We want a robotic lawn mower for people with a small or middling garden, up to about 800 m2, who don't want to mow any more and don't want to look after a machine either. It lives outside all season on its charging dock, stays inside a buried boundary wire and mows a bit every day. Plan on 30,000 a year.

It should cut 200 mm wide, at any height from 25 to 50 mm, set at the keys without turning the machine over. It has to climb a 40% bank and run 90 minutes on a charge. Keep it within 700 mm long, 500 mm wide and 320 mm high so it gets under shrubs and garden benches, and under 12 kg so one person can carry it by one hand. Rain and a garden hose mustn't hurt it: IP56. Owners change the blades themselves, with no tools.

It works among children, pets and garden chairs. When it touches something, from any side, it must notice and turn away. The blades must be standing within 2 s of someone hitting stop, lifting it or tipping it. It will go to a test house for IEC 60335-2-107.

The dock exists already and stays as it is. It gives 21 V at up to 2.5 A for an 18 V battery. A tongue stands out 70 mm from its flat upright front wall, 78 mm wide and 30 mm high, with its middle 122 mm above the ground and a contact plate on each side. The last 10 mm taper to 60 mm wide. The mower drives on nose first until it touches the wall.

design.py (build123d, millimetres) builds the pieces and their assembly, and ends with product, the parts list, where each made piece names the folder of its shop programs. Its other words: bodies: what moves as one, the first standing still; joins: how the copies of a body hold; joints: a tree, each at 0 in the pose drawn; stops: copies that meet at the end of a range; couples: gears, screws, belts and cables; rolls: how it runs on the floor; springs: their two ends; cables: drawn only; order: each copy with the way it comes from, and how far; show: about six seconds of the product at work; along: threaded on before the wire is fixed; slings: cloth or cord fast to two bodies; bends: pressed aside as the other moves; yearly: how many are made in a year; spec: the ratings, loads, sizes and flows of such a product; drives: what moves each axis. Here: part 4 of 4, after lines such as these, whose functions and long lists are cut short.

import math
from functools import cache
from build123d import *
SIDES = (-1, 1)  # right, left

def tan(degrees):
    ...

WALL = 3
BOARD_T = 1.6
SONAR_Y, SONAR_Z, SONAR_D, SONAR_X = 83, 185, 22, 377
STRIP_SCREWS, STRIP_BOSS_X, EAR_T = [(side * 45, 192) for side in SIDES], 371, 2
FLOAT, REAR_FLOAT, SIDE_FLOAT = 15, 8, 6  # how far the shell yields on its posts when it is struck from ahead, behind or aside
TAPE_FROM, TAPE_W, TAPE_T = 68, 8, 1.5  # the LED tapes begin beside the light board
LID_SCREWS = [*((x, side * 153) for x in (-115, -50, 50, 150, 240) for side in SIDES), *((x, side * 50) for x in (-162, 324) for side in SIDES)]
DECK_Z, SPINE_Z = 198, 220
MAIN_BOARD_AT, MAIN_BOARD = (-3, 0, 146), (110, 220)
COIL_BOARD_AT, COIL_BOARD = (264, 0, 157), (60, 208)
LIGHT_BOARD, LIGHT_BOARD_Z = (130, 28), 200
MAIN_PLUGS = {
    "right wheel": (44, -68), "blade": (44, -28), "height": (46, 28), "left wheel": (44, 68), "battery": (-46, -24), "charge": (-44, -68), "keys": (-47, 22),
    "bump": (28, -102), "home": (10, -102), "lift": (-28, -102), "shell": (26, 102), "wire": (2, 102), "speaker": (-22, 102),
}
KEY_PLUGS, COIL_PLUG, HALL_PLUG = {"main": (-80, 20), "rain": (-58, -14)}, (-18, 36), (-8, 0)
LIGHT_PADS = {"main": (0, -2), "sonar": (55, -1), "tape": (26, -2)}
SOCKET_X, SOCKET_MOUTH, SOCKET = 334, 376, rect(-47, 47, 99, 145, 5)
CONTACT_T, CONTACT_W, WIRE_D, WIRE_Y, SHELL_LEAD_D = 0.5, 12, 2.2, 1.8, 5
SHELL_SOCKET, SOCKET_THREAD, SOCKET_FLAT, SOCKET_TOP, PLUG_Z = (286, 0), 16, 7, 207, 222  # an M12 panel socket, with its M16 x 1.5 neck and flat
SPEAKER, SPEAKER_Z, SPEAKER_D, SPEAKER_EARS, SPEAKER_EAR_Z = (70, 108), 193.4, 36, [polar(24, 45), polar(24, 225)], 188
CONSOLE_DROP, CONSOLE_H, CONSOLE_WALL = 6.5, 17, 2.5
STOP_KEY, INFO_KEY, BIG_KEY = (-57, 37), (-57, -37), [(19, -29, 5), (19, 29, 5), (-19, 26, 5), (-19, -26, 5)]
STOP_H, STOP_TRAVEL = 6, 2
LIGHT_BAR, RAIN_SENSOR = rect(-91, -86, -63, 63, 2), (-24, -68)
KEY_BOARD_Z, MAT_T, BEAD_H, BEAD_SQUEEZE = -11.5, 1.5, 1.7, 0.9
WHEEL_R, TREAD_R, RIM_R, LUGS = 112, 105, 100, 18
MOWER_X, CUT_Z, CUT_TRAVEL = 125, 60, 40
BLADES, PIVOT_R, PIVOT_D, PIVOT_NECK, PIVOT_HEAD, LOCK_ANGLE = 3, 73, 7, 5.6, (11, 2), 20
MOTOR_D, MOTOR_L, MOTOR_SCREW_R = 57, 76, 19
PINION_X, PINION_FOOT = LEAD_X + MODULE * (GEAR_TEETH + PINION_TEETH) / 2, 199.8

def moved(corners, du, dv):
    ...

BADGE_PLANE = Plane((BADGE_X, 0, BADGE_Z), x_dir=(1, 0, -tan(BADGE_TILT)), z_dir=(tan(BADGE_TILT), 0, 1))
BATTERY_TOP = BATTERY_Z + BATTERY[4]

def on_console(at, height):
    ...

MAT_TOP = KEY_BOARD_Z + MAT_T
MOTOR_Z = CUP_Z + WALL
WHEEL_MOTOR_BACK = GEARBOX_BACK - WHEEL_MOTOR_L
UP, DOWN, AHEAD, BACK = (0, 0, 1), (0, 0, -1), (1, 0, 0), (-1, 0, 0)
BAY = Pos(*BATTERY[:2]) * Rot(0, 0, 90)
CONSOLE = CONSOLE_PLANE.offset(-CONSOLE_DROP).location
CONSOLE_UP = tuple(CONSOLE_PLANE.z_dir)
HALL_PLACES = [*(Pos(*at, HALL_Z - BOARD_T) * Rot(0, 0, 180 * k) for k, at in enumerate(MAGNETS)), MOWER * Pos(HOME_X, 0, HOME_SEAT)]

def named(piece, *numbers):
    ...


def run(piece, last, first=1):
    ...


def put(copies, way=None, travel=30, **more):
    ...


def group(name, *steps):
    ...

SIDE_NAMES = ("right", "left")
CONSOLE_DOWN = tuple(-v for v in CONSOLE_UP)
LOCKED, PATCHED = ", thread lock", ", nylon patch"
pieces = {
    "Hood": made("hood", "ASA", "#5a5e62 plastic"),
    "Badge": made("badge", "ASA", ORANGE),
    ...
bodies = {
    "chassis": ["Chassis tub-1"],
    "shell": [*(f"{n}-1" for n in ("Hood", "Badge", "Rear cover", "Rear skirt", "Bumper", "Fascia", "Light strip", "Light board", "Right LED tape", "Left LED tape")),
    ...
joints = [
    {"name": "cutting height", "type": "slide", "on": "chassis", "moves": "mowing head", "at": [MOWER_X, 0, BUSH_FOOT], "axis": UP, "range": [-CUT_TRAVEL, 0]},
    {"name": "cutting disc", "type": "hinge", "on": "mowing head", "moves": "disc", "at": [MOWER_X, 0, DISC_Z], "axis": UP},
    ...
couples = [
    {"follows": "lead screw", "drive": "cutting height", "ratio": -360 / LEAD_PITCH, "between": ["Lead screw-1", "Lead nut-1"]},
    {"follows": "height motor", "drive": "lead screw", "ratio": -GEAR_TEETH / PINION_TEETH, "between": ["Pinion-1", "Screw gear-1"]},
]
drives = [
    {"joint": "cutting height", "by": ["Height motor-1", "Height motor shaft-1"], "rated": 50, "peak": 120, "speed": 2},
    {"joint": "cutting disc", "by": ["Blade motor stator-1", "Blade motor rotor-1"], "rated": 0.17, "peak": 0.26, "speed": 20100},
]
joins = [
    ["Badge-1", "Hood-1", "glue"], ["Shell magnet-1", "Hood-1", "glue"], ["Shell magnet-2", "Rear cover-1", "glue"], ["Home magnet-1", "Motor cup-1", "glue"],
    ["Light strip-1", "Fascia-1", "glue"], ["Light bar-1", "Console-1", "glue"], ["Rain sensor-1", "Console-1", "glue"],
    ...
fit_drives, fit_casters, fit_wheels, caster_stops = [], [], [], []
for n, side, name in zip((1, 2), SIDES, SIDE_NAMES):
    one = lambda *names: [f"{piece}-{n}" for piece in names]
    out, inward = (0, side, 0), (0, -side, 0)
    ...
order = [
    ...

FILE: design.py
    group("console", put("Console-1"), put("Light bar-1", CONSOLE_DOWN), put("Rain sensor-1", CONSOLE_DOWN), put("Stop key-1", CONSOLE_DOWN), put("Stop spring-1", CONSOLE_DOWN),
        put("Key mat-1", CONSOLE_DOWN), put("Key board-1", CONSOLE_DOWN), put(run("Key board screw", 6), CONSOLE_DOWN)),
    group("lid", put("Chassis lid-1"), put(run("Post insert", 4), UP, 12), put("Vent-1", UP, 10), put("Shell socket-1", DOWN, 20), put("Shell socket nut-1", UP, 15),
        put("Speaker O-ring-1", DOWN), put("Speaker-1", DOWN), put(run("Speaker screw", 2), DOWN, 14), put(run("Hall sensor board", 2), DOWN), put(run("Hall board screw", 4), DOWN, 14),
        put("Console gasket-1", CONSOLE_UP), put("@console", CONSOLE_UP), put(run("Console screw", 4), CONSOLE_DOWN, 20)),
    put("Lid seal-1", UP, 60), put("@lid", UP, 60), put(run("Lid screw", len(LID_SCREWS)), UP, 20), put([*run("Shell post", 4), *run("Shell post head", 4)], UP, 15),
    *fit_wheels,
    put("Disc hub-1", DOWN, 25), put("Spindle washer-1", DOWN, 10), put(f"Spindle screw{LOCKED}-1", DOWN, 15),
    group("disc", put("Blade disc-1"), put(run("Blade pin", BLADES), UP, 20)), put("@disc", DOWN, 25), put(run("Disc screw" + LOCKED, 3), DOWN, 15),
    put(run("Blade", BLADES), DOWN, 12), put("Blade carrier-1", DOWN, 12, turn={"at": [MOWER_X, 0, CUT_Z], "axis": UP, "angle": -LOCK_ANGLE}),
    group("nose", put("Fascia-1"), put(run("Ultrasonic sensor", 2), BACK), put("Light strip-1", UP, 40), put("Right LED tape-1", (-1, 1, 0), 10), put("Left LED tape-1", (-1, -1, 0), 10),
        put("Light board-1", BACK), put(run("Light board screw", 2), BACK, 14)),
    group("top", put("Hood-1"), put("Badge-1", BADGE_PLANE.z_dir, 10), put("Shell magnet-1", DOWN, 10), put("Rear cover-1", DOWN, 60), put("Shell magnet-2", DOWN, 10),
        put(run("Lap screw", 2), DOWN, 20)),
    group("shell", put("Rear skirt-1"), put("Bumper-1", UP, 70), put(run("Belt screw", 2), UP, 20), put("@nose", UP, 100), put("@top", UP, 160),
        put(run("Arch screw", 4), DOWN, 20), put(run("Nose screw", 2), DOWN, 30)),
    put("Shell plug-1", UP, 15), put("@shell", UP, 220), put(run("Post screw" + PATCHED, 4), UP, 50),
]


def lead(d, *corners, body="chassis", finish="black rubber"):
    """A cable along straight runs, bent to four diameters at each corner; a body's name among the corners hands it on to that body."""
    spots, owners = [], []
    for corner in corners:
        if isinstance(corner, str):
            body = corner
        else:
            spots.append(Vector(corner))
            owners.append(body)
    ways = [(b - a).normalized() for a, b in zip(spots, spots[1:])]
    points = [(owners[0], spots[0], ways[0])]
    for owner, spot, a, b in zip(owners[1:], spots[1:], ways, ways[1:]):
        leg = 4 * d * tan(a.get_angle(b) / 2)
        points += [(owner, spot - a * leg, a), (owner, spot + b * leg, b)]
    points.append((owners[-1], spots[-1], ways[-1]))
    return {"d": d, "finish": finish, "through": [[owner, [round(v, 1) for v in spot], [round(v, 3) for v in way]] for owner, spot, way in points]}


def main_plug(name, height, shift=0):
    """The last run of a lead: down from a height into its plug on the main board."""
    (x, y), = moved([MAIN_PLUGS[name]], *MAIN_BOARD_AT[:2])
    return (x, y + shift, height), (x, y + shift, MAIN_BOARD_AT[2] + BOARD_T + 5)


def light_pads(name, side, back):
    """The last run of a lead: forward from x = back to where it is soldered into the light board."""
    y, z = LIGHT_PADS[name]
    return (back, side * y, LIGHT_BOARD_Z + z), (STRIP_BOSS_X - EAR_T - BOARD_T - 0.5, side * y, LIGHT_BOARD_Z + z)


def on_place(place, *spots):
    return [(place * Pos(*spot)).position for spot in spots]


def hall_plug(k, run_out):
    return on_place(HALL_PLACES[k], *((HALL_PLUG[0] - x, HALL_PLUG[1], BOARD_T + 2) for x in (2, run_out)))


# Rails: 18 V (21 V full) from the battery, by two 9 A contacts a pole, a 15 A blade fuse and the main switch, two P-MOSFETs; 12 V for the gates; 5 V, 2 A; 3.3 V, 0.8 A.
# The start key closes the main switch, and the controller holds it: it lets go for storage, for a blade change and on a low battery. Off, nothing draws current.
# Charging: 21 V, 2.5 A from the dock, by the two contacts and the red and black wires, through a diode and a switch, ahead of the main switch. The dock also feeds the controller by a diode, so a flat battery is charged.
# Wheel motors (1.8 A, 4 A peak) and blade motor (4 A, 6.2 A peak; 0.8 ohm): each a bridge of six MOSFETs on IR2104 gate drivers, with a shunt by which the controller limits its
# current; eight cores, three of 0.75 mm2 and five for the Hall encoder. Height motor (0.2 A, limited to 0.3 A): a DRV8871 bridge; six cores with its encoder.
# Stop key: two channels of two switches on the key board, by the key lead; a broken lead reads as a stop. Either channel, or a reset, clears a latch that cuts all four drives'
# signals and turns the low MOSFETs on: the shorted windings brake the disc with a time constant of 0.4 s. The controller reads both, and arms the latch again only after the start keys.
# The controller also clears the latch, within 0.1 s, on a lift, a wheel drop or a tilt over 27 degrees, measured by a six-axis sensor on the main board. A separate watchdog resets it if
# it hangs.
# Bump and lift of the shell, and the head's home: three-axis Hall boards, four cores each. Wire sensor board, with a wheel-drop sensor over each caster: six cores.
# Rain sensor: by the key board. Speaker: a PAM8302 amplifier, two cores.
# Shell lead: 5 V behind a 1 A load switch; eight cores, by a sealed M12 plug on the lid, to the light board, which feeds both ultrasonic sensors and both LED tapes.
MOTOR_TOP, PAIR = MOTOR_Z + MOTOR_L, ("black rubber", "red rubber")
cables = [
    *(lead(4.5, (0, side * WHEEL_MOTOR_BACK, WHEEL_R), (0, side * 22, WHEEL_R), (66, side * 22, 116), (76, side * 52, 178), *main_plug(f"{name} wheel", 178))
        for side, name in zip(SIDES, SIDE_NAMES)),
    lead(4.5, "mowing head", (MOWER_X + 14, 12, MOTOR_TOP), "chassis", (MOWER_X + 14, 12, 211), (MOWER_X - 10, -30, 211), (MOWER_X - 70, -50, 211), (MOWER_X - 135, -35, 211),
        (MOWER_X - 135, -28, 172), *main_plug("blade", 172)),
    lead(3, (MOWER_X + PINION_X, 12, 136), (MOWER_X + PINION_X, 82, 136), (84, 84, 166), (14, 84, 170), (14, 28, 170), *main_plug("height", 170)),
    lead(5, *on_place(BAY, (16, 24, BATTERY_TOP), (16, 24, 167)), (-20, -84, 167), *main_plug("battery", 180)),
    *(lead(WIRE_D, (SOCKET_X + 4, side * 24, 121), (SOCKET_X + 4, side * WIRE_Y, 121), (284, side * WIRE_Y, 121), (236 - side * 2, -20 + side * 2, 136),
        (220 - side * 2, -120 + side * 2, 146), (-10, -120 + side * 2, 172), *main_plug("charge", 172, side * 1.5), finish=colour)
      for side, colour in zip(SIDES, PAIR)),
    # the leads of the lid lie in service loops, on which it rises 150 or more
    lead(3.5, *on_place(CONSOLE, (*KEY_PLUGS["main"], KEY_BOARD_Z - BOARD_T - 5)), (-72, 20, 186), (-124, 20, 180), (-124, 92, 174), (-56, 92, 174), *main_plug("keys", 174)),
    *(lead(1, *on_place(CONSOLE * Pos(side * 0.6, side * 0.6), (*RAIN_SENSOR, -10), (*RAIN_SENSOR, -16), *((KEY_PLUGS["rain"][0] + x, KEY_PLUGS["rain"][1], -16) for x in (18, 2))),
        finish=colour) for side, colour in zip(SIDES, PAIR)),
    lead(3, *hall_plug(0, 16), (222, 70, 176), (256, 70, 174), (256, -88, 174), (150, -92, 180), *main_plug("bump", 180)),
    lead(3, *hall_plug(1, 20), (-94, -60, 186), (-128, -56, 176), (-128, -8, 166), (-72, -8, 160), (-68, -96, 164), *main_plug("lift", 170)),
    lead(3, *hall_plug(2, 24), (20, -40, 186), *main_plug("home", 176)),
    lead(3, *on_place(Pos(*COIL_BOARD_AT), (*COIL_PLUG, BOARD_T + 5), (*COIL_PLUG, 28)), (205, 100, 182), (150, 126, 168), (30, 126, 168), *main_plug("wire", 168)),
    lead(3, *((SPEAKER[0] - x, SPEAKER[1], SPEAKER_Z - z) for x, z in ((9, 9), (34, 14))), (36, 50, 188), (-20, 44, 190), (-30, -6, 186), (0, -6, 184), (-2, 70, 180),
        *main_plug("speaker", 180)),
    lead(4, *reversed(main_plug("shell", 172)), (100, 104, 160), (205, 122, 150), (222, 84, 128), (222, 30, 128), (226, 20, 169), (*SHELL_SOCKET, 169),
        (*SHELL_SOCKET, DECK_Z - WALL - 8)),
    # a loop over the lid lets the shell be lifted far enough to unplug it
    lead(SHELL_LEAD_D, (SHELL_SOCKET[0], -22, PLUG_Z), (SHELL_SOCKET[0] - 8, -92, 216), (SHELL_SOCKET[0] + 38, -84, 206), "shell", *light_pads("main", 0, 322)),
    *(lead(2.5, (SONAR_X - 18, side * SONAR_Y, SONAR_Z), (342, side * SONAR_Y, SONAR_Z), *light_pads("sonar", side, 342), body="shell") for side in SIDES),
    *(lead(2, (373, side * (TAPE_FROM + 2), 207), (350, side * (TAPE_FROM + 2), 207), *light_pads("tape", side, 350), body="shell") for side in SIDES),
]
product = {
    "name": "Robotic lawn mower",
    "yearly": 30000,
    "pieces": pieces,
    "bodies": bodies,
    "joins": joins,
    "joints": joints,
    "couples": couples,
    "drives": drives,
    "stops": [
        {"joint": "cutting height", "at": 0, "between": ["Motor cup-1", "Height bridge-1"]},
        {"joint": "cutting height", "at": -CUT_TRAVEL, "between": ["Motor cup-1", "Height guide-1"]},
        {"joint": "bump", "at": -FLOAT, "between": ["Bumper-1", "Chassis lid-1"]},
        {"joint": "bump", "at": REAR_FLOAT, "between": ["Rear skirt-1", "Chassis tub-1"]},
        *caster_stops,
        {"joint": "stop key", "at": 0, "between": ["Stop key-1", "Console-1"]},
        {"joint": "stop key", "at": -STOP_TRAVEL, "between": ["Stop key-1", "Key mat-1"]},
    ],
    "springs": [{"copy": "Stop spring-1", "from": ["chassis", on_console(STOP_KEY, MAT_TOP - CONSOLE_DROP)], "to": ["stop key", on_console(STOP_KEY, STOP_H - 2 - CONSOLE_DROP)]}],
    "slings": [["Boot-1", "chassis", "mowing head"]],  # it rolls and seals, and carries nothing
    "bends": [["Key mat-1", "Stop key-1"]],
    "rolls": {"along": AHEAD, "wheels": [*([f"{name} wheel", f"Tyre-{n}"] for n, name in zip((1, 2), SIDE_NAMES)),
        *([f"{name} caster wheel", *named("Caster wheel half", 2 * n - 1, 2 * n)] for n, name in zip((1, 2), SIDE_NAMES))]},
    "cables": cables,
    "order": order,
    "show": [
        {"light": True, "seconds": 0.5},
        {"move": {"cutting height": -30, "cutting disc": 720}, "seconds": 1.5},
        {"move": {"roll": 600, "cutting disc": 3600}, "seconds": 2.5, "steady": True},
        {"move": {"bump": -FLOAT, "cutting disc": 3960}, "seconds": 0.3},
        {"move": {"bump": 0, "roll": 400, "right caster.turn": 180, "left caster.turn": 180, "cutting disc": 5040}, "seconds": 1.2},
        {"move": {"stop key": -STOP_TRAVEL, "cutting height": 0}, "seconds": 1},
    ],
    "spec": {"size": [610, 450, None], "grams": 11000, "volts": 18, "watts": 60, "ip": 56, "run_hours": 1.5, "use": "outdoor, wet", "rpm": 3350},
}
